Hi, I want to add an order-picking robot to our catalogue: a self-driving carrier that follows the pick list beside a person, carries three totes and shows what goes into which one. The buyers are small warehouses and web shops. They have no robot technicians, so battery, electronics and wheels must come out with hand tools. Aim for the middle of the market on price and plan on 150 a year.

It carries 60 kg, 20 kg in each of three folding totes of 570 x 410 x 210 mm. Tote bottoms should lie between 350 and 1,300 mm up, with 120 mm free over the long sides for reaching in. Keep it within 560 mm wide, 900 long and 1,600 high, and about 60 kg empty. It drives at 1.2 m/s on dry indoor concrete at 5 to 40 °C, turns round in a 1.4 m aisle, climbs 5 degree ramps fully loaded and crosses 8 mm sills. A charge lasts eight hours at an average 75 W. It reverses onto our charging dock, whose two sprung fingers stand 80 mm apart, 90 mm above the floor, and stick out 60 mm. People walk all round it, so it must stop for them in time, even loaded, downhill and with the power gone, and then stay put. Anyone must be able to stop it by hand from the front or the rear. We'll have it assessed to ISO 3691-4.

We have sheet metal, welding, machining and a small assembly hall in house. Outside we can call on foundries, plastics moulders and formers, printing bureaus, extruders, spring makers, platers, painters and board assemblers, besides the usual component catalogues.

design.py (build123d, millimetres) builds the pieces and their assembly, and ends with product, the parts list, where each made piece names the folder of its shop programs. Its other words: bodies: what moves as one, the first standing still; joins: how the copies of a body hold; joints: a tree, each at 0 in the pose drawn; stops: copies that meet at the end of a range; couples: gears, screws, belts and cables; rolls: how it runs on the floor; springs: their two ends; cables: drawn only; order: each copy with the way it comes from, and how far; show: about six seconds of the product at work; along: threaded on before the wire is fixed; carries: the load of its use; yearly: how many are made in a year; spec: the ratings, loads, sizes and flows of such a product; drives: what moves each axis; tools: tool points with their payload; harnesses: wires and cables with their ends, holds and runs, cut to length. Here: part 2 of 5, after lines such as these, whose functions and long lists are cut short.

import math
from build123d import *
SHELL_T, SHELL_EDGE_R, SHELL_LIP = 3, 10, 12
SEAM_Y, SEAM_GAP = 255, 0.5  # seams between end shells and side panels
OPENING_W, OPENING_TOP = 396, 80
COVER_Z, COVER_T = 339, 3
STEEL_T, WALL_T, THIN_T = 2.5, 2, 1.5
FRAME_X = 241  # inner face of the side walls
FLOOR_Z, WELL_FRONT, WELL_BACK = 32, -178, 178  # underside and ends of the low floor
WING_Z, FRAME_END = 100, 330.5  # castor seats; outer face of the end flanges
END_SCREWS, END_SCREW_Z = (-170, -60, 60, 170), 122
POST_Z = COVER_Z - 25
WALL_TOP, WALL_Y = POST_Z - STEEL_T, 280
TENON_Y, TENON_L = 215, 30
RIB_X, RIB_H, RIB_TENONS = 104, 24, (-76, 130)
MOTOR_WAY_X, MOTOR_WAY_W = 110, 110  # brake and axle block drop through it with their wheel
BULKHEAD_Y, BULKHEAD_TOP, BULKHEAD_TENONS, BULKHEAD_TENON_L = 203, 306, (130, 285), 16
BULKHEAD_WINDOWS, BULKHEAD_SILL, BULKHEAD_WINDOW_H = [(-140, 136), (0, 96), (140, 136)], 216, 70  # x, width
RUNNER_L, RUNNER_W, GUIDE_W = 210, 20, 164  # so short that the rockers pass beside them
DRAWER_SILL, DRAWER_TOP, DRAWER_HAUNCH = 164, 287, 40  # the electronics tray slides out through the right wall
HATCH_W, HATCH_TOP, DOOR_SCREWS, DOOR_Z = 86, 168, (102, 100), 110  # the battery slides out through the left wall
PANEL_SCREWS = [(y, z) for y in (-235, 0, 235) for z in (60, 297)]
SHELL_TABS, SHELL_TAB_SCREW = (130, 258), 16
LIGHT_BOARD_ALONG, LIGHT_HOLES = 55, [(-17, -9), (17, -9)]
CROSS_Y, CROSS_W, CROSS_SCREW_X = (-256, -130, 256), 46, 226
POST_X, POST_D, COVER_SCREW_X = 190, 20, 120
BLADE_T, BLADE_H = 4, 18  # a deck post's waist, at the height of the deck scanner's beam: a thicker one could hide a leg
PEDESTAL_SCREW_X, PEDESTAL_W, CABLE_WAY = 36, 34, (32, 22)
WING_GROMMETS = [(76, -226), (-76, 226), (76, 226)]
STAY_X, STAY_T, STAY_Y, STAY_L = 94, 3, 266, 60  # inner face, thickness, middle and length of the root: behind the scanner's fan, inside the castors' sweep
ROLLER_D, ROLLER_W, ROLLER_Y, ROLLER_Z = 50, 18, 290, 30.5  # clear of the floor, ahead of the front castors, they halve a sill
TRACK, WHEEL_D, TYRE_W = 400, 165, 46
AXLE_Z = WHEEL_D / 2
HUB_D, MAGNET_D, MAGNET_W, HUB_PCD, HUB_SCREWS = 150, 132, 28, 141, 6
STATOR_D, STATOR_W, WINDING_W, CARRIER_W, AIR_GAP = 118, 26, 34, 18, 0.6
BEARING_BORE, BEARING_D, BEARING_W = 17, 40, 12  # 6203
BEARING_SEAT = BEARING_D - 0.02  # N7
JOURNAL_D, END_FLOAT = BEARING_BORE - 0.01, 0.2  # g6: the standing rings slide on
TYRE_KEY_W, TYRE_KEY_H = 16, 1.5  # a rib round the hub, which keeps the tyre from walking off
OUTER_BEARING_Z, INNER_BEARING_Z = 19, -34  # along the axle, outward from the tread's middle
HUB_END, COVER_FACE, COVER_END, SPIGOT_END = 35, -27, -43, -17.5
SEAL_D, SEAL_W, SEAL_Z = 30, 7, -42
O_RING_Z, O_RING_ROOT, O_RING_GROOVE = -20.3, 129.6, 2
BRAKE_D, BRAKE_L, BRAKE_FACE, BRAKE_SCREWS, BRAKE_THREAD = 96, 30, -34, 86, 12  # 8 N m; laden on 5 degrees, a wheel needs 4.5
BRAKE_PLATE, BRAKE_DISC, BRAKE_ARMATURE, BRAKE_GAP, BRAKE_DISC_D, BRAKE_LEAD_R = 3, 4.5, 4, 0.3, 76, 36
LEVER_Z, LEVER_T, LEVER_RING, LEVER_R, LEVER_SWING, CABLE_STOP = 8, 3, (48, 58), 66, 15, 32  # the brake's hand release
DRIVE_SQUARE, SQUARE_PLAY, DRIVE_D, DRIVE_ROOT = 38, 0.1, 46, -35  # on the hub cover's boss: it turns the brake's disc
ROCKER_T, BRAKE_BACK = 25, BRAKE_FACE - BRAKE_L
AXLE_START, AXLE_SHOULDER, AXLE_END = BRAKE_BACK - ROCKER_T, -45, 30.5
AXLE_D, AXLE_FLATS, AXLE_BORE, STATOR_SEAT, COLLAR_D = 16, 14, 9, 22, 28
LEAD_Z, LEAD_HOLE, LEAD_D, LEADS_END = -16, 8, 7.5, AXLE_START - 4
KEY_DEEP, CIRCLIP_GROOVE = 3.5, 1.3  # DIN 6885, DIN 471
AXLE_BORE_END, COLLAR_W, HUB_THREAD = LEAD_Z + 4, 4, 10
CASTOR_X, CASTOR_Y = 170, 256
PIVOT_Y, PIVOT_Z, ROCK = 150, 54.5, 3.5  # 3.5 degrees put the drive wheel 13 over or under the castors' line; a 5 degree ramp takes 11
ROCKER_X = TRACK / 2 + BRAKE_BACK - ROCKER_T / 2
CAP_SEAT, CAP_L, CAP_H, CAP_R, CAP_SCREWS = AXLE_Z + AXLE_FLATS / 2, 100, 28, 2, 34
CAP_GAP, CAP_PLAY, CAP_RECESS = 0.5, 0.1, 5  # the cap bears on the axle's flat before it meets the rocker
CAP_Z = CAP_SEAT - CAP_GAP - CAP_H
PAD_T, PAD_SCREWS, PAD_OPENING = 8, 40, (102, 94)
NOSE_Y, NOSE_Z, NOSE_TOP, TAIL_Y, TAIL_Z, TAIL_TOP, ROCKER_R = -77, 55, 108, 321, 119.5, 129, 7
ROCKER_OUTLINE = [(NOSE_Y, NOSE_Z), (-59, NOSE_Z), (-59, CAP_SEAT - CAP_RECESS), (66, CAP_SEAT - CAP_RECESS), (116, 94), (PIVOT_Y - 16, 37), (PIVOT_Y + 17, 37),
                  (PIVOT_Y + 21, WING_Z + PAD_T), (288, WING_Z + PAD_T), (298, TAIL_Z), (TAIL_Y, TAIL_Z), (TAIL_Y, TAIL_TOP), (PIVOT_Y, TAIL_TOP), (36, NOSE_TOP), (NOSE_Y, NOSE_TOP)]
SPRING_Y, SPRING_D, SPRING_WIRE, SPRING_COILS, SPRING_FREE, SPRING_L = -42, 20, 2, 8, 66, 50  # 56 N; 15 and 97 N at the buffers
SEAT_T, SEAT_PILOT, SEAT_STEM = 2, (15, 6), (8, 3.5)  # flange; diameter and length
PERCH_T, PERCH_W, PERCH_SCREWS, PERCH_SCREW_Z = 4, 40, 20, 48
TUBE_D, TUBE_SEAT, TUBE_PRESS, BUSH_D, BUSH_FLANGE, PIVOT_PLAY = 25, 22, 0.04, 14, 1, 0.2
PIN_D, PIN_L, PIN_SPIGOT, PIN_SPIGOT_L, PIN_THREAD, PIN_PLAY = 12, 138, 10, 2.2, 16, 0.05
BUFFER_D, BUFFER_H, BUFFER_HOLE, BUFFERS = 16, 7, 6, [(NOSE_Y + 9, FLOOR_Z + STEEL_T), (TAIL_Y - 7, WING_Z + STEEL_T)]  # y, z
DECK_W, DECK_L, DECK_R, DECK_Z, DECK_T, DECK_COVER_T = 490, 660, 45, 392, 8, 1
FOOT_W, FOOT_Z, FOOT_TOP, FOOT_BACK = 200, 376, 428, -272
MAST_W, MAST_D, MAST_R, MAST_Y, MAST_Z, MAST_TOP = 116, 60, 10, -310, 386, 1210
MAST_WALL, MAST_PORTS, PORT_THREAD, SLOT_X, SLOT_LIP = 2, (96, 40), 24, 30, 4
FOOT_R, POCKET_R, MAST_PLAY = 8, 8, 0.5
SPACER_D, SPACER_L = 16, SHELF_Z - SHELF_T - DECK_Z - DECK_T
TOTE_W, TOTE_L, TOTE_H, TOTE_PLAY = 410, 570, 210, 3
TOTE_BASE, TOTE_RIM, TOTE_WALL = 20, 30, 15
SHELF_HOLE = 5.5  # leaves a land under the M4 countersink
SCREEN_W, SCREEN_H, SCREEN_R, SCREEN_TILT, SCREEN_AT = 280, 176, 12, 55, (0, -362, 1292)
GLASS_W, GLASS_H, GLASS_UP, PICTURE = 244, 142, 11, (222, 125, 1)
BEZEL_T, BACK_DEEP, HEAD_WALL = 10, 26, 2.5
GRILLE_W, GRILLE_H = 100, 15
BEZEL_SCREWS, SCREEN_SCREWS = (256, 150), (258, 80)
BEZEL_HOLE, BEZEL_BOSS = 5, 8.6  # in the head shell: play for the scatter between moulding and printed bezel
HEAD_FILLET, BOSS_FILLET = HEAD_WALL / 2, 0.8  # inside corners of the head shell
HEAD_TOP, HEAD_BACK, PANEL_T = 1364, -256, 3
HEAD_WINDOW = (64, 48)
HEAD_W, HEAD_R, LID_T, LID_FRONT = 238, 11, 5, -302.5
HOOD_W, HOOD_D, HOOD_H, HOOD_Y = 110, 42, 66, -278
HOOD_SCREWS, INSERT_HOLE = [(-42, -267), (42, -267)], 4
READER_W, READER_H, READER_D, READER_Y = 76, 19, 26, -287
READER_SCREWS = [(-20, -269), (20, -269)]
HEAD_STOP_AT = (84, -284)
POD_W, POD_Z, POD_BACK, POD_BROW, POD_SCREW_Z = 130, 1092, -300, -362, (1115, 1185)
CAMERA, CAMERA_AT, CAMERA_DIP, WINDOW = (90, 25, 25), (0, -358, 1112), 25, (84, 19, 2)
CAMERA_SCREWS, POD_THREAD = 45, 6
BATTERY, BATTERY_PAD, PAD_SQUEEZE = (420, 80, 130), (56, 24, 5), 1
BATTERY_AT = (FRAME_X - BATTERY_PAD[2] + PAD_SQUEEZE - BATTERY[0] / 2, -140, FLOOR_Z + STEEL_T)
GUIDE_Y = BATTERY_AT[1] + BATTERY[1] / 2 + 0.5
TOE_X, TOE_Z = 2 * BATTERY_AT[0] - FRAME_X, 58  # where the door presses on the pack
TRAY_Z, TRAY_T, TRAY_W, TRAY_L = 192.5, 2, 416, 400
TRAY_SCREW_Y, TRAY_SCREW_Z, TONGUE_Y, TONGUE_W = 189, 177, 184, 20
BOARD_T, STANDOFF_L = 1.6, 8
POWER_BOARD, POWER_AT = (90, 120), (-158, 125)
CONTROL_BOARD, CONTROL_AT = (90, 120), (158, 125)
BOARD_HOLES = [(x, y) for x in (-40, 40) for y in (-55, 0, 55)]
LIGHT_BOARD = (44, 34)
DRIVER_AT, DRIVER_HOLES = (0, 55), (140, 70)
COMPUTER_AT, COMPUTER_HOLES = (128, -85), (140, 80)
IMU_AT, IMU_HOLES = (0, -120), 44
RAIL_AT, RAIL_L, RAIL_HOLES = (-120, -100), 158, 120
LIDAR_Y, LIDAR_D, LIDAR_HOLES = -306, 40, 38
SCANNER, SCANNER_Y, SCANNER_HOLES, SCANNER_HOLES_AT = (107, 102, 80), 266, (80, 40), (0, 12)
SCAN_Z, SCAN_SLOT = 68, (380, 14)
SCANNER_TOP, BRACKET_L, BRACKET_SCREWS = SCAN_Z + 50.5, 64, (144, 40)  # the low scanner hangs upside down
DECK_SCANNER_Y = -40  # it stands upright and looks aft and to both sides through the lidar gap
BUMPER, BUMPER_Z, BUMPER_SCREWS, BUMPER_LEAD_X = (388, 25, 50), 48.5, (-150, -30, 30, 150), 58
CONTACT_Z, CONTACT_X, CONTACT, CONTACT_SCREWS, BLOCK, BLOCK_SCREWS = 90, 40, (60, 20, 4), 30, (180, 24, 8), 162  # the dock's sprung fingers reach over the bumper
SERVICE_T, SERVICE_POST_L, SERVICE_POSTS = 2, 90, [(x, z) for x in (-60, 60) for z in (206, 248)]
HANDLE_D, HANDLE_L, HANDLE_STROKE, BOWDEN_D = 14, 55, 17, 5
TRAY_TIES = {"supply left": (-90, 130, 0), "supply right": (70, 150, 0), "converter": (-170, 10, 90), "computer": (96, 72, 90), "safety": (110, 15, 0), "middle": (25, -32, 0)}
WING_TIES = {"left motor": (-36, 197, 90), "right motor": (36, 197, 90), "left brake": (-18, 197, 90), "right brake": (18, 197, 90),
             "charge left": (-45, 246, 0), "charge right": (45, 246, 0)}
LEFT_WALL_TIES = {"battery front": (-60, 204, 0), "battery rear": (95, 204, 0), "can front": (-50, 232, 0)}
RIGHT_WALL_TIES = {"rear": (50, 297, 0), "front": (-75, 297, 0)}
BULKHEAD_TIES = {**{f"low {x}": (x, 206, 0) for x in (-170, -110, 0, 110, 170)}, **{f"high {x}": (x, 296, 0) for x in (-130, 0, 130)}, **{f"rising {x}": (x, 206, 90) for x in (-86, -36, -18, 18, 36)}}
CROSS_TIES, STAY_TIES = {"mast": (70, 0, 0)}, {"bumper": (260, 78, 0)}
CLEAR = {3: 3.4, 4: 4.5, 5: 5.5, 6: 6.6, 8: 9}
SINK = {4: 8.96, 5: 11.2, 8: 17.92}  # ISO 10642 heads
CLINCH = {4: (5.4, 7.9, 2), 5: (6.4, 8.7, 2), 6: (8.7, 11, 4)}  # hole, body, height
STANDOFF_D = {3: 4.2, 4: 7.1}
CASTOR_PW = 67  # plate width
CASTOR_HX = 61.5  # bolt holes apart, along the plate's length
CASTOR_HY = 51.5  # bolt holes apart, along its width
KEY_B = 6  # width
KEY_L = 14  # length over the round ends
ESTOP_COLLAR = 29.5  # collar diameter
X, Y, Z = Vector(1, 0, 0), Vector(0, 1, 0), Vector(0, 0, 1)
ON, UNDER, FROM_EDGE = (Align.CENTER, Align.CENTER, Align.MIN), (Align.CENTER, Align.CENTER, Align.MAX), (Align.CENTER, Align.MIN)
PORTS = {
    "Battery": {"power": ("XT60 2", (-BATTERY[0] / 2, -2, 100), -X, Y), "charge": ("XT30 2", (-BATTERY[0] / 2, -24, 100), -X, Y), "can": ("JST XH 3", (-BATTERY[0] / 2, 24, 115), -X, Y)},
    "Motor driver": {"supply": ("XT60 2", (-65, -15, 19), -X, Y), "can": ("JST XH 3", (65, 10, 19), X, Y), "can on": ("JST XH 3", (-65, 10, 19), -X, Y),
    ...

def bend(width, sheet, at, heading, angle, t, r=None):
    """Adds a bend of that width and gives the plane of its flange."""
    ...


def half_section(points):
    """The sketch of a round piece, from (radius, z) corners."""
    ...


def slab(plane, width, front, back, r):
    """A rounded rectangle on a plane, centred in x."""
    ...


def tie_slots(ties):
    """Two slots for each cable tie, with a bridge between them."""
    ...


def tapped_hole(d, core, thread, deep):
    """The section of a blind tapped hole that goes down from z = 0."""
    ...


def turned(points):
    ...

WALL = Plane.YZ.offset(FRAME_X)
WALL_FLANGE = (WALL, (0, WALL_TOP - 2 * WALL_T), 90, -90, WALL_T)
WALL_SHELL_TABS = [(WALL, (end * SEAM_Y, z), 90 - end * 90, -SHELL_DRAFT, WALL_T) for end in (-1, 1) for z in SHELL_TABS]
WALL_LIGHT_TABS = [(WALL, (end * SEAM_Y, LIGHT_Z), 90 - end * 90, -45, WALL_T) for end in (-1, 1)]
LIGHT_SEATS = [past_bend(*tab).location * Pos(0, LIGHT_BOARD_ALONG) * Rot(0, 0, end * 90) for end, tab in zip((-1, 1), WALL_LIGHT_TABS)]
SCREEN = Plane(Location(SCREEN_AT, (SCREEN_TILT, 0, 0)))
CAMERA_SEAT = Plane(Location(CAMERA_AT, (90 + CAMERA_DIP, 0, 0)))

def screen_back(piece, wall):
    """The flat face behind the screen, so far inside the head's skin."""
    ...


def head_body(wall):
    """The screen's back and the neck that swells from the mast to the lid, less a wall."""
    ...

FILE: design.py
def make_head_shell():
    """Drawn from its mould square to the screen."""
    deep = BACK_DEEP - BEZEL_T
    with BuildPart() as shell:
        add(head_body(0))
        add(head_body(HEAD_WALL), mode=Mode.SUBTRACT)
        with BuildSketch(Plane.XY.offset(MAST_TOP)), Locations((0, MAST_Y)):
            RectangleRounded(*HEAD_WINDOW, POCKET_R)
            with GridLocations(*MAST_PORTS, 2, 2):
                Circle(CLEAR[8] / 2)
        extrude(amount=PANEL_T, mode=Mode.SUBTRACT)
        with Locations(SCREEN.offset(-BEZEL_T)), GridLocations(*BEZEL_SCREWS, 2, 2):
            Cone(BEZEL_BOSS / 2 + 0.3, BEZEL_BOSS / 2, deep - 1, align=UNDER)
            Cone(BEZEL_HOLE / 2, BEZEL_HOLE / 2 + 0.2, deep, align=UNDER, mode=Mode.SUBTRACT)
        fillet(screen_back(shell, HEAD_WALL).inner_wires().edges().filter_by(GeomType.CIRCLE), BOSS_FILLET)
    return shell.part


def make_head_lid():
    with BuildPart() as lid:
        with BuildSketch() as flat:
            with Locations((0, LID_FRONT)):
                Rectangle(HEAD_W, HEAD_BACK - LID_FRONT, align=FROM_EDGE)
            fillet(flat.vertices().group_by(Axis.Y)[-1], HEAD_R)
            for spots, d in (([HEAD_STOP_AT], ESTOP_COLLAR + 1.5), ([(0, READER_Y + 4)], 14), (HOOD_SCREWS + READER_SCREWS, INSERT_HOLE)):
                with Locations(*spots):
                    Circle(d / 2, mode=Mode.SUBTRACT)
        extrude(amount=LID_T)
    return lid.part


def make_bezel():
    with BuildPart() as bezel:
        with BuildSketch():
            RectangleRounded(SCREEN_W, SCREEN_H, SCREEN_R)
        extrude(amount=-BEZEL_T)
        fillet(bezel.edges().group_by(Axis.Z)[-1], 2)
        with BuildSketch():
            with Locations((0, GLASS_UP)):
                RectangleRounded(GLASS_W + 1.2, GLASS_H + 1.2, 4.6)
            with Locations((0, 10 - SCREEN_H / 2)):  # sound way
                SlotOverall(56, 5)
        extrude(amount=-BEZEL_T, mode=Mode.SUBTRACT)
        with Locations((0, -SCREEN_H / 2)):
            Box(GRILLE_W + 0.6, 2 * GRILLE_H + 0.6, 2 * SHELL_T, mode=Mode.SUBTRACT)
        for holes in (BEZEL_SCREWS, SCREEN_SCREWS):
            with Locations((0, 0, -BEZEL_T)), GridLocations(*holes, 2, 2):
                Cylinder(2.5, 7.5, align=ON, mode=Mode.SUBTRACT)
    return bezel.part


def make_speaker_grille():
    with BuildPart() as grille:
        with BuildSketch():
            RectangleRounded(GRILLE_W, GRILLE_H, 1.5, align=FROM_EDGE)
            with Locations((0, 10)), GridLocations(7, 0, 8, 1):
                Circle(1.6, mode=Mode.SUBTRACT)
        extrude(amount=SHELL_T)
    return grille.part


def reader_arch(play):
    with BuildSketch(Plane.XZ) as arch:
        with BuildLine():
            ThreePointArc((-READER_W / 2 - play, 0), (0, READER_H + play), (READER_W / 2 + play, 0))
            Line((READER_W / 2 + play, 0), (-READER_W / 2 - play, 0))
        make_face()
    return arch.sketch


def make_sensor_hood():
    back, w = HOOD_D / 2, HEAD_WALL
    screws = [(x, y - HOOD_Y) for x, y in HOOD_SCREWS]
    with BuildPart() as hood:
        loft([slab(Plane.XY, HOOD_W, -back, back, 5), slab(Plane.XY.offset(10), HOOD_W - 4, 1 - back, back, 5), slab(Plane.XY.offset(HOOD_H), 16, back - 16, back, 5)], ruled=True)
        loft([slab(Plane.XY, 70, w - back, back - w, 3), slab(Plane.XY.offset(26), 68, 11 - back, back - w, 3), slab(Plane.XY.offset(HOOD_H - 4), 14, back - 14, back - w, 3)],
             ruled=True, mode=Mode.SUBTRACT)
        extrude(reader_arch(0.5), HOOD_D, mode=Mode.SUBTRACT)
        extrude(reader_arch(0.5), -5, mode=Mode.SUBTRACT)
        with Locations(*screws):
            Hole(CLEAR[3] / 2)
        with Locations(*[(*at, 4) for at in screws]):
            Cylinder(3.3, HOOD_H, align=ON, mode=Mode.SUBTRACT)
    return hood.part


def make_camera_pod():
    """A collar round the front of the mast, with a nose in which the depth camera looks down."""
    low, high, w = Plane.XY.offset(POD_Z), Plane.XY.offset(MAST_TOP - 0.5), WALL_T
    chin, nose = MAST_Y - MAST_D / 2 - 10, CAMERA[2] / 2 + 4
    with BuildPart() as pod:
        loft([slab(low, POD_W, chin, POD_BACK + 14, 14), slab(high, POD_W, POD_BROW, POD_BACK + 14, 14)])
        loft([slab(low.offset(w), POD_W - 2 * w, chin + w, POD_BACK + 14, 14 - w), slab(high, POD_W - 2 * w, POD_BROW + w, POD_BACK + 14, 14 - w)], mode=Mode.SUBTRACT)
        split(bisect_by=Plane.XZ.offset(-POD_BACK))
        with Locations((0, POD_BACK - w / 2, POD_Z)):  # returns to the mast's sides
            Box(POD_W - w, w, MAST_TOP - 0.5 - POD_Z, align=ON)
        with BuildSketch(Plane.YZ), Locations(*[(MAST_Y, z) for z in POD_SCREW_Z]):  # screw bosses
            Circle(6)
        extrude(amount=POD_W / 2 - 1, both=True)
        with BuildSketch(CAMERA_SEAT.offset(nose)):
            RectangleRounded(CAMERA[0] + 8, CAMERA[1] + 2 * PANEL_T, 4)
        extrude(amount=-32)
        extrude(slab(low, MAST_W, MAST_Y - MAST_D / 2 - MAST_PLAY, MAST_Y + MAST_D, MAST_R - 1), MAST_TOP - POD_Z, mode=Mode.SUBTRACT)
        with Locations(CAMERA_SEAT.offset(CAMERA[2] / 2)), Locations((0, 0.3)):
            Box(CAMERA[0] + 1, CAMERA[1] + 0.6, 50, align=UNDER, mode=Mode.SUBTRACT)
        with BuildSketch(CAMERA_SEAT.offset(nose)):
            RectangleRounded(WINDOW[0] + 0.6, WINDOW[1] + 0.6, 3.3)
        extrude(amount=-WINDOW[2], mode=Mode.SUBTRACT)
        with BuildSketch(CAMERA_SEAT.offset(nose)):
            RectangleRounded(WINDOW[0] - 4, WINDOW[1] - 4, 2)
        extrude(amount=-5, mode=Mode.SUBTRACT)
        with BuildSketch(Plane.XZ.offset(-MAST_Y)), Locations((0, POD_Z + 49)):  # vent over the camera
            SlotOverall(80, 5)
        extrude(amount=MAST_D, mode=Mode.SUBTRACT)
        with Locations(CAMERA_SEAT.location * Rot(90, 0, 0)), GridLocations(CAMERA_SCREWS, 0, 2, 1):
            Cylinder(CLEAR[3] / 2, 30, align=ON, mode=Mode.SUBTRACT)
            with Locations((0, 0, CAMERA[1] / 2 + PANEL_T)):
                Cylinder(3.5, 20, align=ON, mode=Mode.SUBTRACT)
        for side in (-1, 1):
            with Locations(*[Plane((side * POD_W / 2, MAST_Y, z), Y, side * X) for z in POD_SCREW_Z]):
                CounterBoreHole(CLEAR[4] / 2, 4.2, 3, depth=10)
    return pod.part


def make_camera_window():
    with BuildPart() as window:
        with BuildSketch():
            RectangleRounded(WINDOW[0], WINDOW[1], 3)
        extrude(amount=WINDOW[2])
    return window.part


# ================================================================ Folding tote, bought
TOTE_PANEL_H = TOTE_H - TOTE_BASE - TOTE_RIM


def make_tote_base():
    with BuildPart() as base:
        with BuildSketch():
            RectangleRounded(TOTE_W, TOTE_L, 6)
        extrude(amount=TOTE_BASE)
        Box(TOTE_W - 30, TOTE_L - 30, 5, align=ON, mode=Mode.SUBTRACT)
        with Locations((0, 0, 8)):
            Box(TOTE_W - 2 * TOTE_WALL + 16, TOTE_L - 2 * TOTE_WALL + 16, TOTE_BASE, align=ON, mode=Mode.SUBTRACT)
    return base.part


def make_tote_rim():
    with BuildPart() as rim:
        with BuildSketch():
            RectangleRounded(TOTE_W, TOTE_L, 6)
            Rectangle(TOTE_W - 2 * TOTE_WALL, TOTE_L - 2 * TOTE_WALL, mode=Mode.SUBTRACT)
        extrude(amount=TOTE_RIM)
        with Locations((0, 0, TOTE_RIM)):  # stacking ledge and notches
            Box(TOTE_W - 10, TOTE_L - 10, 10, mode=Mode.SUBTRACT)
            with GridLocations(0, 170, 1, 3):
                Box(TOTE_W, 60, 16, mode=Mode.SUBTRACT)
    return rim.part


def make_tote_side():
    with BuildPart() as side:
        Box(TOTE_L - 2, TOTE_PANEL_H, TOTE_WALL - 1, align=UNDER)
        with BuildSketch(), GridLocations(110, 76, 5, 2):  # fields between the ribs
            RectangleRounded(104, 70, 4)
        extrude(amount=-11, mode=Mode.SUBTRACT)
    return side.part


def make_tote_end():
    with BuildPart() as end:
        Box(TOTE_W - 2 * TOTE_WALL, TOTE_PANEL_H, TOTE_WALL - 1, align=UNDER)
        with BuildSketch():
            with Locations((0, 16)):
                RectangleRounded(TOTE_W - 56, 108, 6)
            with Locations((0, -50), (0, -68)):
                RectangleRounded(250, 12, 3)
        extrude(amount=-6, mode=Mode.SUBTRACT)
        with BuildSketch(), Locations((0, 44)):  # hand hole
            SlotOverall(100, 28)
        extrude(amount=-TOTE_WALL, mode=Mode.SUBTRACT)
    return end.part


def make_tote_latch():
    with BuildPart() as latch:
        with BuildSketch():
            RectangleRounded(32, 40, 4)
        extrude(amount=6)
        with Locations((0, 0, 6)):
            Box(18, 26, 6, mode=Mode.SUBTRACT)
    return latch.part


# ================================================================ Frame
def make_floor_pan():
    """A low well for battery and drives between two raised wings. The front wing carries its castors; the rear ones rock in openings."""
    t, low = STEEL_T, Plane.XY.offset(FLOOR_Z)
    rise, end_h = WING_Z - FLOOR_Z - 3 * t, END_SCREW_Z + 12 - WING_Z - 2 * t
    with BuildPart() as pan:
        with BuildSketch(low):
            with Locations((0, WELL_FRONT)):
                Rectangle(2 * FRAME_X, WELL_BACK - WELL_FRONT, align=FROM_EDGE)
            with GridLocations(2 * FRAME_X, 0, 2, 1):  # wheel openings
                RectangleRounded(152, WHEEL_D + 8, 10, mode=Mode.SUBTRACT)
                RectangleRounded(2 * (FRAME_X - MOTOR_WAY_X), MOTOR_WAY_W, 10, mode=Mode.SUBTRACT)
            with Locations((0, 39)), GridLocations(94, 128, 2, 2):  # lightening windows
                RectangleRounded(82, 116, 10, mode=Mode.SUBTRACT)
            with Locations((0, 132)), GridLocations(2 * CASTOR_X, 0, 2, 1):
                RectangleRounded(90, 58, 10, mode=Mode.SUBTRACT)
            with Locations((0, BUFFERS[0][0])), GridLocations(2 * ROCKER_X, 0, 2, 1):
                Circle(BUFFER_HOLE / 2, mode=Mode.SUBTRACT)
            with Locations(*[(0, y) for y in RIB_TENONS]), GridLocations(2 * RIB_X + t, 0, 2, 1):
                Rectangle(t + 0.3, TENON_L + 0.4, mode=Mode.SUBTRACT)
            with Locations((0, GUIDE_Y + THIN_T / 2)), GridLocations(2 * ROCKER_X, 0, 2, 1):
                Rectangle(TENON_L + 0.4, t, mode=Mode.SUBTRACT)
        extrude(amount=t)
        for end, well in ((-1, WELL_FRONT), (1, WELL_BACK)):
            root = abs(well) + 3 * t
            reach = FRAME_END - 2 * t - root
            step = bend(2 * FRAME_X, low, (0, well), end * 90, 90, t)
            with BuildSketch(step):
                Rectangle(2 * FRAME_X, rise, align=FROM_EDGE)
                with Locations((0, rise / 2)), GridLocations(110, 0, 4, 1):  # air inlets
                    SlotOverall(84, 30, mode=Mode.SUBTRACT)
            extrude(amount=t)
            wing = bend(2 * FRAME_X, step, (0, rise), 90, -90, t)
            with BuildSketch(wing):
                half = [(FRAME_X, 0), (FRAME_X, WALL_Y - root), (OPENING_W / 2 + 8, reach)]
                Polygon(*half, *[(-x, y) for x, y in half[::-1]], align=None)
                with Locations((0, TENON_Y - root)):
                    Rectangle(2 * (FRAME_X + WALL_T), TENON_L)
            extrude(amount=t)
            with BuildSketch(bend(OPENING_W, wing, (0, reach), 90, 90, t)) as flange:
                Rectangle(OPENING_W, end_h, align=FROM_EDGE)
                fillet(flange.vertices().group_by(Axis.Y)[-1], 5)
                with Locations(*[(x, end_h - 12) for x in END_SCREWS]):
                    Circle(CLINCH[5][0] / 2, mode=Mode.SUBTRACT)
            extrude(amount=t)
        with BuildSketch(Plane.XY.offset(WING_Z)):
            add(tie_slots(WING_TIES))
            with Locations(*WING_GROMMETS):
                Circle(20 / 2)
            with Locations((0, -CASTOR_Y)), GridLocations(2 * CASTOR_X, 0, 2, 1), GridLocations(CASTOR_HY, CASTOR_HX, 2, 2):
                Circle(CLEAR[8] / 2)
            with Locations((0, CASTOR_Y)), GridLocations(ROCKER_X - ROCKER_T / 2 + CASTOR_X + CASTOR_PW / 2, 0, 2, 1):
                RectangleRounded(*PAD_OPENING, 8)
            with Locations((0, BUFFERS[1][0])), GridLocations(2 * ROCKER_X, 0, 2, 1):
                Circle(BUFFER_HOLE / 2)
            with GridLocations(2 * STAY_X + STAY_T, 2 * STAY_Y, 2, 2):
                Rectangle(STAY_T + 0.3, TENON_L + 0.4)
            with Locations((0, 287)):  # lightening window
                RectangleRounded(150, 50, 10)
            with Locations(Location((0, -SCANNER_Y), 180)):
                RectangleRounded(SCANNER[0] + 3, SCANNER[1] + 3, 16)
                with Locations(SCANNER_HOLES_AT), GridLocations(*BRACKET_SCREWS, 2, 2):
                    Circle(CLINCH[5][0] / 2)
        extrude(amount=t, mode=Mode.SUBTRACT)
    return pan.part


def side_wall(side, openings, ties):
    """The openings and ties are given along the robot's y; the left wall stands turned round."""
    t, top = WALL_T, WALL_FLANGE[1][1]
    with BuildSketch() as handed:
        add(openings)
        add(tie_slots(ties))
        with Locations((PIVOT_Y, PIVOT_Z)):
            Circle(PIN_D / 2)
        if side < 0:
            mirror(about=Plane.YZ, mode=Mode.REPLACE)
    with BuildPart() as wall:
        with BuildSketch(WALL):
            with Locations((0, FLOOR_Z)):
                Rectangle(2 * SEAM_Y, top - FLOOR_Z, align=FROM_EDGE)
                Rectangle(2 * WALL_Y, WING_Z + 10 - FLOOR_Z, align=FROM_EDGE)
            with Locations((0, top)):
                Rectangle(2 * WALL_Y, 30, align=(Align.CENTER, Align.MAX))
            add(handed.sketch, mode=Mode.SUBTRACT)
            with Locations((0, WING_Z + STEEL_T / 2)), GridLocations(2 * TENON_Y, 0, 2, 1):
                Rectangle(TENON_L + 0.4, STEEL_T + 0.3, mode=Mode.SUBTRACT)
            with Locations(*[(0, z) for z in BULKHEAD_TENONS]), GridLocations(2 * BULKHEAD_Y + THIN_T, 0, 2, 1):
                Rectangle(t, BULKHEAD_TENON_L + 0.4, mode=Mode.SUBTRACT)
            with Locations(*PANEL_SCREWS):
                Circle(STANDOFF_D[4] / 2, mode=Mode.SUBTRACT)
        extrude(amount=t)
        with BuildSketch(bend(2 * WALL_Y, *WALL_FLANGE)) as flange:
            Rectangle(2 * WALL_Y, 24, align=FROM_EDGE)
            fillet(flange.vertices().group_by(Axis.Y)[-1], 5)
            with Locations(*[(side * y, FRAME_X - t - CROSS_SCREW_X) for y in CROSS_Y]):
                Circle(CLINCH[6][0] / 2, mode=Mode.SUBTRACT)
        extrude(amount=t)
        for tab in WALL_SHELL_TABS:
            with BuildSketch(bend(28, *tab)) as ear:
                Rectangle(28, SHELL_TAB_SCREW + 11, align=FROM_EDGE)
                fillet(ear.vertices().group_by(Axis.Y)[-1], 5)
                with Locations((0, SHELL_TAB_SCREW)):
                    Circle(STANDOFF_D[4] / 2, mode=Mode.SUBTRACT)
            extrude(amount=t)
        for tab in WALL_LIGHT_TABS:
            with BuildSketch(bend(34, *tab)) as ear:
                Rectangle(34, LIGHT_BOARD_ALONG + 26, align=FROM_EDGE)
                fillet(ear.vertices().group_by(Axis.Y)[-1], 5)
            extrude(amount=t)
        with Locations(*LIGHT_SEATS), Locations(*LIGHT_HOLES):
            Cylinder(STANDOFF_D[3] / 2, t, align=ON, mode=Mode.SUBTRACT)
    return wall.part


def make_left_side_wall():
    with BuildSketch() as openings:
        with Locations((BATTERY_AT[1], 0)):
            RectangleRounded(HATCH_W, 2 * HATCH_TOP, 5)
        with Locations((BATTERY_AT[1], DOOR_Z)), GridLocations(*DOOR_SCREWS, 2, 2):
            Circle(CLINCH[4][0] / 2)
        with Locations((0, TRAY_Z + TRAY_T / 2)), GridLocations(2 * TONGUE_Y, 0, 2, 1):
            Rectangle(TONGUE_W + 0.8, TRAY_T + 0.8)
        for at, size in (((80, 254), (200, 72)), ((-130, 240), (100, 80)), ((0, 130), (130, 100)), ((150, 145), (90, 70))):  # hand and lightening windows
            with Locations(at):
                RectangleRounded(*size, 20)
    return side_wall(-1, openings.sketch, LEFT_WALL_TIES)


def make_right_side_wall():
    with BuildSketch() as openings:
        with Locations((0, DRAWER_SILL)):
            Rectangle(TRAY_L + 4, DRAWER_TOP - DRAWER_SILL, align=FROM_EDGE)
        chamfer(openings.vertices().group_by(Axis.Y)[-1], DRAWER_HAUNCH)
        fillet(openings.vertices(), 4)
        with Locations((-10, 106)):  # lightening window
            RectangleRounded(140, 56, 20)
    return side_wall(1, openings.sketch, RIGHT_WALL_TIES)


BULKHEAD = Plane.XZ.offset(-BULKHEAD_Y - THIN_T)


def make_bulkhead():
    """Braces the side walls across the frame. Its lower edge is a runner for the electronics tray, which is screwed to an ear."""
    t, foot, rail = THIN_T, WING_Z + STEEL_T, TRAY_Z + THIN_T
    leg = TRAY_W / 2 + TRAY_T + t
    with BuildPart() as bulkhead:
        with BuildSketch(BULKHEAD):
            with Locations((0, foot)):
                Rectangle(2 * FRAME_X, BULKHEAD_TOP - foot, align=FROM_EDGE)
            with Locations(*[(0, z) for z in BULKHEAD_TENONS]):
                Rectangle(2 * (FRAME_X + WALL_T), BULKHEAD_TENON_L)
            RectangleRounded(2 * leg, 2 * rail, 4, mode=Mode.SUBTRACT)
            for x, wide in BULKHEAD_WINDOWS:
                with Locations((x, BULKHEAD_SILL)):
                    RectangleRounded(wide, BULKHEAD_WINDOW_H, 12, align=FROM_EDGE, mode=Mode.SUBTRACT)
            with Locations(*SERVICE_POSTS):
                Circle(CLEAR[5] / 2, mode=Mode.SUBTRACT)
            add(tie_slots(BULKHEAD_TIES), mode=Mode.SUBTRACT)
        extrude(amount=t)
        with BuildSketch(bend(RUNNER_L, BULKHEAD, (0, rail), -90, 90, t)) as runner:
            Rectangle(RUNNER_L, RUNNER_W, align=FROM_EDGE)
            fillet(runner.vertices().group_by(Axis.Y)[-1], 8)
        extrude(amount=t)
        for side in (-1, 1):
            with BuildSketch(bend(20, BULKHEAD, (side * leg, TRAY_SCREW_Z), 90 + side * 90, 90, t)) as ear:
                Rectangle(20, RUNNER_W + 1, align=FROM_EDGE)
                fillet(ear.vertices().group_by(Axis.Y)[-1], 5)
                with Locations((0, BULKHEAD_Y - t - TRAY_SCREW_Y)):
                    Circle(CLINCH[5][0] / 2, mode=Mode.SUBTRACT)
            extrude(amount=t)
    return bulkhead.part


def make_floor_rib():
    """Holds the pivot pin's inner end and carries its load to the rear step and the battery guide; z = 0 is the top of the floor."""
    front, back, pivot = GUIDE_Y + THIN_T, WELL_BACK + STEEL_T - 0.3, PIVOT_Z - FLOOR_Z - STEEL_T
    with BuildPart() as rib:
        with BuildSketch(Plane.YZ):
            Polygon((front, 0), (back - 4, 0), (back, 4), (back, pivot + 18), (PIVOT_Y - 20, pivot + 18), (PIVOT_Y - 60, RIB_H), (front, RIB_H), align=None)
            with Locations(*[(y, 0) for y in RIB_TENONS]):
                Rectangle(TENON_L, 2 * STEEL_T)
            with Locations((PIVOT_Y, pivot)):
                Circle(PIN_SPIGOT / 2, mode=Mode.SUBTRACT)
            with Locations((SPRING_Y, PERCH_SCREW_Z - FLOOR_Z - STEEL_T)), GridLocations(PERCH_SCREWS, 0, 2, 1):
                Circle(CLINCH[5][0] / 2, mode=Mode.SUBTRACT)
        extrude(amount=STEEL_T / 2, both=True)
    return rib.part


def make_bumper_stay():
    """Hangs from a wing and passes under the scan plane to the back of the apron. The front pair carries the sill rollers."""
    back, front, top, bottom = STAY_Y - STAY_L / 2, STAY_Y + STAY_L / 2, BUMPER_Z + BUMPER[1] / 2, ROLLER_Z - 10
    with BuildPart() as stay:
        with BuildSketch(Plane.YZ) as flat:
            Polygon((back, WING_Z), (back, WING_Z - 15), (ROLLER_Y - 8, bottom), (ROLLER_Y + 8, bottom), (FRAME_END, top - BUMPER[1]), (FRAME_END, top), (front, top), (front, WING_Z), align=None)
            fillet([v for v in flat.vertices() if v.X < FRAME_END - 1 and v.Y < WING_Z - 1], 6)
            with Locations((STAY_Y, WING_Z)):
                Rectangle(TENON_L, 2 * STEEL_T)
            with Locations((ROLLER_Y, ROLLER_Z)):
                Circle(6 / 2, mode=Mode.SUBTRACT)
            add(tie_slots(STAY_TIES), mode=Mode.SUBTRACT)
        extrude(amount=STAY_T / 2, both=True)
    return stay.part


def make_battery_guide():
    """With the floor's front step it makes the bay that the pack slides into; its lip holds the pack down."""
    t, sheet, floor = THIN_T, Plane.XZ.offset(-GUIDE_Y - THIN_T), BATTERY_AT[2]
    top = floor + BATTERY[2] + 0.8 - t
    with BuildPart() as guide:
        with BuildSketch(sheet):
            with Locations((0, floor)):
                Rectangle(2 * FRAME_X - 12, 13, align=FROM_EDGE)
                Rectangle(2 * (RIB_X + STEEL_T) + 4, RIB_H + 2, align=FROM_EDGE)
                Rectangle(GUIDE_W, top - floor, align=FROM_EDGE)
                with GridLocations(2 * ROCKER_X, 0, 2, 1):
                    Rectangle(TENON_L, 2 * STEEL_T)
            with Locations((0, floor + RIB_H)):
                RectangleRounded(GUIDE_W - 60, 86, 15, align=FROM_EDGE, mode=Mode.SUBTRACT)
        extrude(amount=t)
        with BuildSketch(bend(GUIDE_W, sheet, (0, top), 90, 90, t)) as lip:
            Rectangle(GUIDE_W, 24, align=FROM_EDGE)
            fillet(lip.vertices().group_by(Axis.Y)[-1], 15)
        extrude(amount=t)
    return guide.part


def make_battery_door():
    """Shuts the hatch; its toe presses the pack home and leaves room for the plugs."""
    t, sheet, foot, wide = THIN_T, Plane.YZ.offset(-FRAME_X - WALL_T - THIN_T), TOE_Z - 16, BATTERY_PAD[0] + 4
    reach = TOE_X + FRAME_X + WALL_T - 3 * t
    with BuildPart() as door:
        with BuildSketch(sheet) as plate:
            with Locations((BATTERY_AT[1], foot)):
                Rectangle(DOOR_SCREWS[0] + 16, HATCH_TOP + 4 - foot, align=FROM_EDGE)
            fillet(plate.vertices(), 5)
            with Locations((BATTERY_AT[1], DOOR_Z)), GridLocations(*DOOR_SCREWS, 2, 2):
                Circle(CLEAR[4] / 2, mode=Mode.SUBTRACT)
        extrude(amount=t)
        strut = bend(wide, sheet, (BATTERY_AT[1], foot), -90, 90, t)
        with BuildSketch(strut):
            Rectangle(wide, reach, align=FROM_EDGE)
        extrude(amount=t)
        with BuildSketch(bend(wide, strut, (0, reach), 90, 90, t)) as toe:
            Rectangle(wide, 30, align=FROM_EDGE)
            fillet(toe.vertices().group_by(Axis.Y)[-1], 3)
        extrude(amount=t)
    return door.part


def make_scanner_bracket():
    """A bridge over the wing's opening; z = 0 is the scanner's seat."""
    t, half = WALL_T, SCANNER[0] / 2 + 1
    drop = SCANNER_TOP - WING_Z - STEEL_T - 3 * t
    with BuildPart() as bracket:
        with BuildSketch():
            Rectangle(2 * half, BRACKET_L)
        extrude(amount=t)
        for side in (-1, 1):
            leg = bend(BRACKET_L, Plane.XY, (side * half, 0), 90 - side * 90, -90, t)
            with BuildSketch(leg):
                Rectangle(BRACKET_L, drop, align=FROM_EDGE)
            extrude(amount=t)
            with BuildSketch(bend(BRACKET_L, leg, (0, drop), 90, 90, t)) as foot:
                Rectangle(BRACKET_L, 20, align=FROM_EDGE)
                fillet(foot.vertices().group_by(Axis.Y)[-1], 5)
            extrude(amount=t)
        for holes in (SCANNER_HOLES, BRACKET_SCREWS):
            with GridLocations(*holes, 2, 2):
                Hole(CLEAR[5] / 2)
    return bracket.part


def make_scanner_plate():
    """Bolted under the middle cross member; the origin is on the deck scanner's axis."""
    bolts = CROSS_Y[1] - DECK_SCANNER_Y
    with BuildPart() as plate:
        extrude(slab(Plane.XY, SCANNER_HOLES[0] + 20, bolts - 18, SCANNER_HOLES_AT[1] + SCANNER_HOLES[1] / 2 + 10, 6), PANEL_T)
        with Locations((0, bolts)), GridLocations(2 * PEDESTAL_SCREW_X, 0, 2, 1):
            Hole(CLEAR[8] / 2)
        with Locations(SCANNER_HOLES_AT), GridLocations(*SCANNER_HOLES, 2, 2):
            Hole(CLEAR[5] / 2)
        with Locations(*[mouth[:2] for _, mouth, _, _ in PORTS["Scanner"].values()]):
            Hole(20 / 2)
    return plate.part

def make_cross_member():
    t, long, web = STEEL_T, 2 * FRAME_X - 4, CROSS_W - 4 * STEEL_T
    with BuildPart() as member:
        with BuildSketch():
            Rectangle(long, web)
            RectangleRounded(*CABLE_WAY, POCKET_R, mode=Mode.SUBTRACT)
            add(tie_slots(CROSS_TIES), mode=Mode.SUBTRACT)
            for x, d in ((PEDESTAL_SCREW_X, CLEAR[8]), (COVER_SCREW_X, CLINCH[4][0]), (POST_X, CLEAR[8]), (CROSS_SCREW_X, CLEAR[6])):
                with GridLocations(2 * x, 0, 2, 1):
                    Circle(d / 2, mode=Mode.SUBTRACT)
        extrude(amount=t)
        for side in (-1, 1):
            with BuildSketch(bend(long, Plane.XY, (0, side * web / 2), side * 90, 90, t)) as leg:
                Rectangle(long, COVER_Z - WALL_TOP - 2 * t, align=FROM_EDGE)
                fillet(leg.vertices().group_by(Axis.Y)[-1], 6)
            extrude(amount=t)
    return member.part


POST_L, PEDESTAL_H, POST_THREAD, POST_TOP_THREAD = DECK_Z - POST_Z, FOOT_Z - POST_Z, 20, 13  # a post's upper hole ends above its blade


def tapped_rod(d, length, thread, core, foot, top):
    """A round bar with a tapped hole in each end."""
    r = d / 2
    low, high = [tapped_hole(thread, core, deep, deep + 4)[1:] for deep in (foot, top)]
    return turned([(r - 0.5, 0), (r, 0.5), (r, length - 0.5), (r - 0.5, length), *[(x, length + z) for x, z in high], *[(x, -z) for x, z in low[::-1]]])


def sleeve(d, bore, length):
    return turned([(bore / 2, 0), (d / 2 - 0.5, 0), (d / 2, 0.5), (d / 2, length - 0.5), (d / 2 - 0.5, length), (bore / 2, length)])


def make_deck_post():
    """Its waist is a blade along x, which stands edge-on to the deck scanner."""
    beam = WALL_TOP + SCANNER_TOP - SCAN_Z - POST_Z
    with BuildPart() as post:
        add(tapped_rod(POST_D, POST_L, 8, 6.8, POST_THREAD, POST_TOP_THREAD))
        with Locations(*[(0, side * (BLADE_T + POST_D) / 2, beam) for side in (-1, 1)]):
            Box(POST_D, POST_D, BLADE_H, mode=Mode.SUBTRACT)
    return post.part


def make_pedestal():
    """Carries the mast foot across the lidar gap and hides the mast loom."""
    with BuildPart() as pedestal:
        with BuildSketch():
            SlotCenterToCenter(2 * PEDESTAL_SCREW_X, PEDESTAL_W)
            RectangleRounded(*CABLE_WAY, POCKET_R, mode=Mode.SUBTRACT)
            with GridLocations(2 * PEDESTAL_SCREW_X, 0, 2, 1):
                Circle(6.8 / 2, mode=Mode.SUBTRACT)
        extrude(amount=PEDESTAL_H)
        with Locations((0, 0, 0), (0, 0, PEDESTAL_H)), GridLocations(2 * PEDESTAL_SCREW_X, 0, 2, 1):
            Cylinder(8 / 2, 2 * POST_THREAD, mode=Mode.SUBTRACT)
    return pedestal.part


def make_shelf_spacer():
    return sleeve(SPACER_D, SHELF_HOLE, SPACER_L)


def make_lidar_plate():
    with BuildPart() as plate:
        with BuildSketch() as flat:
            with Locations((0, CROSS_Y[0])):
                Rectangle(2 * PEDESTAL_SCREW_X + 30, 42)
                Rectangle(54, CROSS_Y[0] - LIDAR_Y + 24, align=(Align.CENTER, Align.MAX))
            fillet(flat.vertices(), 4)
            with Locations((0, CROSS_Y[0])):
                RectangleRounded(*CABLE_WAY, POCKET_R, mode=Mode.SUBTRACT)
                with GridLocations(2 * PEDESTAL_SCREW_X, 0, 2, 1):
                    Circle(CLEAR[8] / 2, mode=Mode.SUBTRACT)
            with Locations((0, LIDAR_Y)), GridLocations(LIDAR_HOLES, LIDAR_HOLES, 2, 2):
                Circle(CLEAR[3] / 2, mode=Mode.SUBTRACT)
        extrude(amount=STEEL_T)
    return plate.part


def holes_at(centre, spacing):
    """Two holes in a row, or four on a rectangle."""
    dx, dy = spacing if isinstance(spacing, tuple) else (spacing, 0)
    return [(centre[0] + sx * dx / 2, centre[1] + sy * dy / 2) for sx in (-1, 1) for sy in ((-1, 1) if dy else (0,))]


UNIT_HOLES = [*holes_at(DRIVER_AT, DRIVER_HOLES), *holes_at(COMPUTER_AT, COMPUTER_HOLES), *holes_at(IMU_AT, IMU_HOLES)]
RAIL_SCREWS = holes_at(RAIL_AT, RAIL_HOLES)
BOARD_POSTS = [(cx + x, cy + y) for cx, cy in (POWER_AT, CONTROL_AT) for x, y in BOARD_HOLES]


def make_electronics_tray():
    """A drawer: two tongues enter the left wall, and two screws hold the flange at the right."""
    rim_l = 2 * TONGUE_Y - TONGUE_W - 8
    with BuildPart() as tray:
        with BuildSketch() as flat:
            Rectangle(TRAY_W, TRAY_L)
            with GridLocations(0, 2 * TONGUE_Y, 1, 2):
                Rectangle(FRAME_X + WALL_T + 3, TONGUE_W, align=(Align.MAX, Align.CENTER))
            chamfer(flat.vertices().group_by(Axis.X)[0], 3)
            add(tie_slots(TRAY_TIES), mode=Mode.SUBTRACT)
            for spots, d in ((UNIT_HOLES + RAIL_SCREWS, CLINCH[4][0]), (BOARD_POSTS, STANDOFF_D[3])):
                with Locations(*spots):
                    Circle(d / 2, mode=Mode.SUBTRACT)
        extrude(amount=TRAY_T)
        with BuildSketch(bend(rim_l, Plane.XY, (-TRAY_W / 2, 0), 180, 90, TRAY_T)) as rim:
            Rectangle(rim_l, 14, align=FROM_EDGE)
            fillet(rim.vertices().group_by(Axis.Y)[-1], 5)
        extrude(amount=TRAY_T)
        with BuildSketch(bend(TRAY_L, Plane.XY, (TRAY_W / 2, 0), 0, -90, TRAY_T)) as flange:
            Rectangle(TRAY_L, 23, align=FROM_EDGE)
            with Locations((0, 12)):  # clears the rising tyre
                RectangleRounded(WHEEL_D, 23, 5, align=FROM_EDGE, mode=Mode.SUBTRACT)
            fillet(flange.vertices().group_by(Axis.Y)[-1], 5)
            with Locations((0, TRAY_Z - TRAY_T - TRAY_SCREW_Z)), GridLocations(2 * TRAY_SCREW_Y, 0, 2, 1):
                Circle(CLEAR[5] / 2, mode=Mode.SUBTRACT)
        extrude(amount=TRAY_T)
    return tray.part


def make_contact_block():
    with BuildPart() as block:
        with BuildSketch():
            RectangleRounded(BLOCK[0], BLOCK[1], 5)
            with GridLocations(BLOCK_SCREWS, 0, 2, 1):
                Circle(CLEAR[4] / 2, mode=Mode.SUBTRACT)
            with GridLocations(2 * CONTACT_X, 0, 2, 1), GridLocations(CONTACT_SCREWS, 0, 2, 1):
                Circle(CLEAR[4] / 2, mode=Mode.SUBTRACT)
        extrude(amount=BLOCK[2])
    return block.part


def make_charge_contact():
    with BuildPart() as contact:
        with BuildSketch():
            SlotOverall(CONTACT[0], CONTACT[1])
        extrude(amount=CONTACT[2])
        with Locations((0, 0, CONTACT[2])), GridLocations(CONTACT_SCREWS, 0, 2, 1):
            CounterSinkHole(CLEAR[4] / 2, SINK[4] / 2, counter_sink_angle=90)
    return contact.part


def bare_board(size, holes):
    with BuildPart() as board:
        Box(*size, BOARD_T, align=ON)
        with Locations(*holes):
            Hole(3.2 / 2)
    return board.part


def make_power_board():
    return bare_board(POWER_BOARD, BOARD_HOLES)


def make_control_board():
    return bare_board(CONTROL_BOARD, BOARD_HOLES)


def make_light_board():
    return bare_board(LIGHT_BOARD, LIGHT_HOLES)


# ================================================================ Hub motor: z runs outward along the axle
def make_axle():
    clamp, journal, seat, collar, half = AXLE_D / 2, JOURNAL_D / 2, STATOR_SEAT / 2, COLLAR_D / 2, CARRIER_W / 2
    inner, outer = INNER_BEARING_Z + BEARING_W, OUTER_BEARING_Z - END_FLOAT
    with BuildPart() as axle:
        revolve(half_section([(0, AXLE_BORE_END + 1.6), (AXLE_BORE / 2, AXLE_BORE_END), (AXLE_BORE / 2, AXLE_START), (clamp - 0.5, AXLE_START), (clamp, AXLE_START + 0.5),
                              (clamp, AXLE_SHOULDER + 0.5), (journal, AXLE_SHOULDER + 2), (journal, inner), (seat - 0.5, inner), (seat, inner + 0.5),
                              (seat, -half - CIRCLIP_GROOVE), (seat - 0.5, -half - CIRCLIP_GROOVE), (seat - 0.5, -half), (seat, -half),  # groove for DIN 471 22 x 1.2
                              (seat, half), (collar, half), (collar, half + COLLAR_W), (seat, half + COLLAR_W), (seat, outer), (journal, outer),
                              (journal, AXLE_END - 0.5), (journal - 0.5, AXLE_END), (0, AXLE_END)]), Axis.Z)
        with Locations((0, 0, AXLE_START)), GridLocations(0, AXLE_FLATS + 4, 1, 2):
            Box(AXLE_D, 4, ROCKER_T, align=ON, mode=Mode.SUBTRACT)
        with BuildSketch(Plane.XZ.offset(KEY_DEEP - seat)):
            SlotOverall(KEY_L, KEY_B, rotation=90)
        extrude(amount=-KEY_B, mode=Mode.SUBTRACT)
        with BuildSketch(Plane.XZ), Locations((0, LEAD_Z)):
            Circle(LEAD_HOLE / 2)
        extrude(amount=-STATOR_SEAT, mode=Mode.SUBTRACT)
    return axle.part


HUB_INSIDE = [(MAGNET_D / 2 + 0.6, -TYRE_W / 2), (MAGNET_D / 2, 1.2 - TYRE_W / 2), (MAGNET_D / 2, MAGNET_W / 2), (MAGNET_D / 2 - 3, MAGNET_W / 2),
              (MAGNET_D / 2 - 3, OUTER_BEARING_Z), (BEARING_SEAT / 2 + 0.5, OUTER_BEARING_Z), (BEARING_SEAT / 2, OUTER_BEARING_Z + 0.5),
              (BEARING_SEAT / 2, OUTER_BEARING_Z + BEARING_W), (17, OUTER_BEARING_Z + BEARING_W), (17, HUB_END - 2.5)]
HUB_OUTSIDE = [(25, HUB_END), (37, TYRE_W / 2), (HUB_D / 2, TYRE_W / 2), (HUB_D / 2, TYRE_KEY_W / 2), (HUB_D / 2 + TYRE_KEY_H, TYRE_KEY_W / 2 - 0.5),
               (HUB_D / 2 + TYRE_KEY_H, 0.5 - TYRE_KEY_W / 2), (HUB_D / 2, -TYRE_KEY_W / 2), (HUB_D / 2, -TYRE_W / 2)]
COVER_INSIDE = [(MAGNET_D / 2 - 5, SPIGOT_END), (MAGNET_D / 2 - 5, INNER_BEARING_Z + BEARING_W + 0.5), (28.1, INNER_BEARING_Z + BEARING_W + 0.5),
                (28.1, INNER_BEARING_Z + BEARING_W), (BEARING_SEAT / 2 + 0.5, INNER_BEARING_Z + BEARING_W), (BEARING_SEAT / 2, INNER_BEARING_Z + BEARING_W - 0.5),
                (BEARING_SEAT / 2, INNER_BEARING_Z), (SEAL_D / 2 + 0.6, INNER_BEARING_Z), (SEAL_D / 2, SEAL_Z + SEAL_W), (SEAL_D / 2, SEAL_Z), (11, SEAL_Z), (11, COVER_END)]
COVER_OUTSIDE = [(DRIVE_D / 2 - 1, COVER_END), (DRIVE_D / 2, COVER_END + 1), (DRIVE_D / 2, DRIVE_ROOT), (25, DRIVE_ROOT), (28, COVER_FACE), (HUB_D / 2 - 0.5, COVER_FACE),
                 (HUB_D / 2, COVER_FACE + 0.5), (HUB_D / 2, -TYRE_W / 2)]
SPIGOT_D = MAGNET_D - 0.06


def make_hub():
    with BuildPart() as hub:
        revolve(half_section([*HUB_INSIDE, (0, HUB_INSIDE[-1][1]), (0, HUB_END), *HUB_OUTSIDE]), Axis.Z)
        with Locations(Plane((0, 0, -TYRE_W / 2), X, -Z)), PolarLocations(HUB_PCD / 2, HUB_SCREWS):
            Cylinder(4 / 2, HUB_THREAD, align=UNDER, mode=Mode.SUBTRACT)
            Cylinder(3.3 / 2, HUB_THREAD + 3, align=UNDER, mode=Mode.SUBTRACT)
    return hub.part


def make_hub_cover():
    r, low, high = SPIGOT_D / 2, O_RING_Z - O_RING_GROOVE / 2, O_RING_Z + O_RING_GROOVE / 2
    with BuildPart() as cover:
        revolve(half_section([*COVER_INSIDE, *COVER_OUTSIDE, (r, -TYRE_W / 2), (r, low), (O_RING_ROOT / 2, low), (O_RING_ROOT / 2, high), (r, high),
                              (r, SPIGOT_END - 0.5), (r - 0.5, SPIGOT_END)]), Axis.Z)
        with PolarLocations(HUB_PCD / 2, HUB_SCREWS):
            Hole(CLEAR[4] / 2)
        with BuildSketch(Plane.XY.offset(COVER_END)):
            Circle(DRIVE_D)
            Rectangle(DRIVE_SQUARE - SQUARE_PLAY, DRIVE_SQUARE - SQUARE_PLAY, mode=Mode.SUBTRACT)
        extrude(amount=DRIVE_ROOT - COVER_END, mode=Mode.SUBTRACT)
    return cover.part


def make_tyre():
    with BuildPart() as tyre:
        with BuildSketch(Plane.XZ) as tread:
            with BuildLine():
                Polyline((WHEEL_D / 2 - 2, -TYRE_W / 2), *HUB_OUTSIDE[:1:-1], (WHEEL_D / 2 - 2, TYRE_W / 2))
                ThreePointArc((WHEEL_D / 2 - 2, TYRE_W / 2), (WHEEL_D / 2, 0), (WHEEL_D / 2 - 2, -TYRE_W / 2))
            make_face()
            fillet(tread.vertices().group_by(Axis.X)[-1], 3)
        revolve(axis=Axis.Z)
    return tyre.part


def make_stator():
    with BuildPart() as stator:
        with BuildSketch():
            Circle(STATOR_D / 2)
            with PolarLocations(STATOR_D / 2 - 7, 27):
                Rectangle(16, 5, mode=Mode.SUBTRACT)
            Circle(39, mode=Mode.SUBTRACT)
        extrude(amount=STATOR_W / 2, both=True)
        Cylinder(39, 4)  # carrier
        Cylinder(18, CARRIER_W)
        Hole(STATOR_SEAT / 2 + 0.015)
        Box(KEY_B, STATOR_SEAT / 2 + 2.8, CARRIER_W, align=(Align.CENTER, Align.MIN, Align.CENTER), mode=Mode.SUBTRACT)
    return stator.part


def make_windings():
    with BuildPart() as windings:
        with Locations((0, 0, (STATOR_W + WINDING_W) / 4), (0, 0, -(STATOR_W + WINDING_W) / 4)):
            Cylinder(STATOR_D / 2 - 1.5, (WINDING_W - STATOR_W) / 2)
        Hole(43)
        with PolarLocations(STATOR_D / 2 - 8.5, 27):
            Box(12, 4.6, STATOR_W)
    return windings.part


def make_sensor_board():
    with BuildPart() as board:
        with Locations((0, 0, -WINDING_W / 2)):
            Cylinder(STATOR_D / 2, BOARD_T, align=UNDER)
            Hole(21)
        with Locations((0, 0, -WINDING_W / 2 - BOARD_T)):
            with PolarLocations(25, 2):  # two encoder readers, each with its own supply and line driver
                Box(4, 5, 0.8, align=UNDER)
            with PolarLocations(STATOR_D / 2 - 3, 3, 250, 40):  # Hall sensors
                Box(3, 4, 1.2, align=UNDER)
    return board.part


def make_motor_leads():
    """The stator's sleeved leads, as they lie in the axle."""
    with BuildPart() as leads:
        with BuildLine() as way:
            FilletPolyline((0, 0, LEADS_END), (0, 0, LEAD_Z), (0, 14, LEAD_Z), (0, 20, LEAD_Z + 3), (0, 38.6, LEAD_Z + 3), radius=5)
        with BuildSketch(Plane.XY.offset(LEADS_END)):
            Circle(LEAD_D / 2)
        sweep(path=way.line)
    return leads.part


def make_magnet_ring():
    with BuildPart() as ring:
        with BuildSketch():
            Circle(MAGNET_D / 2 - 0.03)
            Circle(STATOR_D / 2 + AIR_GAP, mode=Mode.SUBTRACT)
            with PolarLocations(STATOR_D / 2 + AIR_GAP, 30):  # gaps between the magnets
                Rectangle(5, 1.2, mode=Mode.SUBTRACT)
        extrude(amount=MAGNET_W / 2, both=True)
    return ring.part


def make_ring(d, bore, high):
    with BuildPart() as ring:
        Cylinder(d / 2, high, align=ON)
        Hole(bore / 2)
    return ring.part


def make_bearing_inner():
    r, w = BEARING_BORE / 2, BEARING_W
    return turned([(r, 0.6), (r + 0.6, 0), (12.2, 0), (12.2, w), (r + 0.6, w), (r, w - 0.6)])


def make_bearing_outer():
    r, w = BEARING_D / 2, BEARING_W
    return turned([(12.3, 0), (r - 0.6, 0), (r, 0.6), (r, w - 0.6), (r - 0.6, w), (12.3, w)])


def make_shaft_seal():
    r, out = BEARING_BORE / 2, SEAL_D / 2
    return turned([(out - 0.5, 0), (out, 0.7), (out, SEAL_W), (out - 1.8, SEAL_W), (out - 1.8, 2), (r + 2.2, 2), (r + 2.4, 6.6), (r + 1.6, 6.6), (r, 5), (r + 1.4, 2), (r + 1.5, 0)])


def make_o_ring():
    with BuildPart() as ring:
        Torus((O_RING_ROOT + MAGNET_D) / 4, 1.5 / 2)
    return ring.part


def make_lead_bung():
    r = AXLE_BORE / 2 + 0.15  # its wall is squeezed by a sixth
    return turned([(LEAD_D / 2, -3), (6.5, -3), (6.5, 0), (r, 0), (r, 8.5), (r - 0.4, 10), (LEAD_D / 2, 10)])


def make_brake():
    """Coil body, armature and friction plate, held open as in driving; z = 0 is the back that is screwed to the axle cap."""
    body = BRAKE_L - BRAKE_PLATE - BRAKE_DISC - BRAKE_GAP - BRAKE_ARMATURE
    with BuildPart() as brake:
        for z, high, bore in ((0, body, 40), (body, BRAKE_ARMATURE, 50), (BRAKE_L - BRAKE_PLATE, BRAKE_PLATE, 54)):
            with BuildSketch(Plane.XY.offset(z)):
                Circle(BRAKE_D / 2)
                Circle(bore / 2, mode=Mode.SUBTRACT)
            extrude(amount=high)
        with PolarLocations(BRAKE_SCREWS / 2, 6):  # spacer sleeves
            Cylinder(4, BRAKE_L, align=ON)
        with GridLocations(BRAKE_SCREWS, 0, 2, 1):
            Hole(CLEAR[4] / 2)
        with BuildSketch(Plane.XY.offset(LEVER_Z - 0.1)):  # room for the release lever
            Circle(LEVER_RING[1] / 2 + 0.3)
            Polygon((-14, 0), (14, 0), (18, BRAKE_D / 2), (-18, BRAKE_D / 2), align=None)
            Circle(LEVER_RING[0] / 2 - 0.05, mode=Mode.SUBTRACT)
        extrude(amount=LEVER_T + 0.2, mode=Mode.SUBTRACT)
        with Locations((0, LEVER_R, LEVER_Z + LEVER_T / 2)), GridLocations(2 * CABLE_STOP, 0, 2, 1):  # a cable stop for either hand
            with Locations((0, 6)):
                Box(4, LEVER_R - 26, 10, align=(Align.CENTER, Align.MAX, Align.CENTER))
            Cylinder(BOWDEN_D / 2 + 0.1, 4, rotation=(0, 90, 0), mode=Mode.SUBTRACT)
    return brake.part


def make_brake_lever():
    with BuildPart() as lever:
        with BuildSketch(Plane.XY.offset(LEVER_Z)):  # the ring's ball ramps draw the armature back
            Circle(LEVER_RING[1] / 2)
            SlotCenterPoint((0, LEVER_R / 2), (0, LEVER_R), 10)
            Circle(LEVER_RING[0] / 2, mode=Mode.SUBTRACT)
            with Locations((0, LEVER_R)):
                Circle(2, mode=Mode.SUBTRACT)
        extrude(amount=LEVER_T)
    return lever.part


def make_brake_handle_body():
    r = HANDLE_D / 2
    return turned([(r - 1.3, -HANDLE_L), (r, -HANDLE_L), (r, 0), (r + 3, 0), (r + 3, 3), (3.05, 3), (3.05, 10 - HANDLE_L), (r - 1.3, 10 - HANDLE_L)])


def make_brake_handle():
    with BuildPart() as handle:
        with Locations((0, 0, 20)):
            Cylinder(3, HANDLE_L + 10, align=UNDER)
            Cylinder(5, 50, rotation=(0, 90, 0))
    return handle.part


def make_brake_disc():
    with BuildPart() as disc:
        with BuildSketch(Plane.XY.offset(BRAKE_L - BRAKE_PLATE - BRAKE_GAP / 2)):
            Circle(BRAKE_DISC_D / 2)
            RectangleRounded(DRIVE_SQUARE, DRIVE_SQUARE, 5, mode=Mode.SUBTRACT)
        extrude(amount=-BRAKE_DISC)
    return disc.part


# ================================================================ Suspension
ROCKER_SCREWS = [(side * CAP_SCREWS / 2, CAP_SEAT) for side in (-1, 1)] + [(CASTOR_Y + side * PAD_SCREWS / 2, WING_Z + PAD_T) for side in (-1, 1)]  # y, z


def rocker_outline():
    with BuildSketch(Plane.YZ) as outline:
        Polygon(*ROCKER_OUTLINE, align=None)
        fillet(outline.vertices().sort_by(Axis.X)[:-2], ROCKER_R)
        fillet(outline.vertices().group_by(Axis.X)[-1], 2)
    return outline.sketch


def make_rocker():
    """The axle cap's recess under the nose, pivot low in the middle, castor at the tail; one piece serves both sides."""
    with BuildPart() as rocker:
        extrude(rocker_outline(), ROCKER_T / 2, both=True)
        with Locations((0, 0, CAP_SEAT)):
            Box(ROCKER_T, CAP_L + CAP_PLAY, CAP_RECESS, align=UNDER, mode=Mode.SUBTRACT)
        with Locations(*[(0, *at) for at in ROCKER_SCREWS]):
            Hole(8 / 2)
        with Locations((0, SPRING_Y, NOSE_TOP)):
            Hole(SEAT_STEM[0] / 2)
        with Locations(*[Plane((side * ROCKER_T / 2, PIVOT_Y, PIVOT_Z), Y, side * X) for side in (-1, 1)]):
            CounterSinkHole(TUBE_SEAT / 2, TUBE_SEAT / 2 + 0.5, counter_sink_angle=90)  # H7
    return rocker.part


def axle_cap_outline():
    half = [(CAP_SCREWS / 2 + 10, 0), (CAP_L / 2, CAP_H / 2), (CAP_L / 2, CAP_H)]
    with BuildSketch(Plane.YZ) as outline:
        Polygon(*half, *[(-y, z) for y, z in half[::-1]], align=None)
        fillet(outline.vertices(), CAP_R)
    return outline.sketch


def make_axle_cap():
    """Cradles the axle and carries the brake, so that wheel, motor and brake leave the rocker downward as one."""
    axle = AXLE_Z - CAP_Z
    with BuildPart() as cap:
        extrude(axle_cap_outline(), ROCKER_T / 2, both=True)
        with Locations((0, 0, axle)):
            Box(ROCKER_T, AXLE_D + CAP_PLAY, AXLE_FLATS, mode=Mode.SUBTRACT)
        with GridLocations(0, CAP_SCREWS, 1, 2):
            Hole(CLEAR[8] / 2)
        with Locations(Plane((ROCKER_T / 2, 0, axle), Y, X)), GridLocations(BRAKE_SCREWS, 0, 2, 1):
            Hole(3.3 / 2)
            Hole(4 / 2, BRAKE_THREAD)
    return cap.part
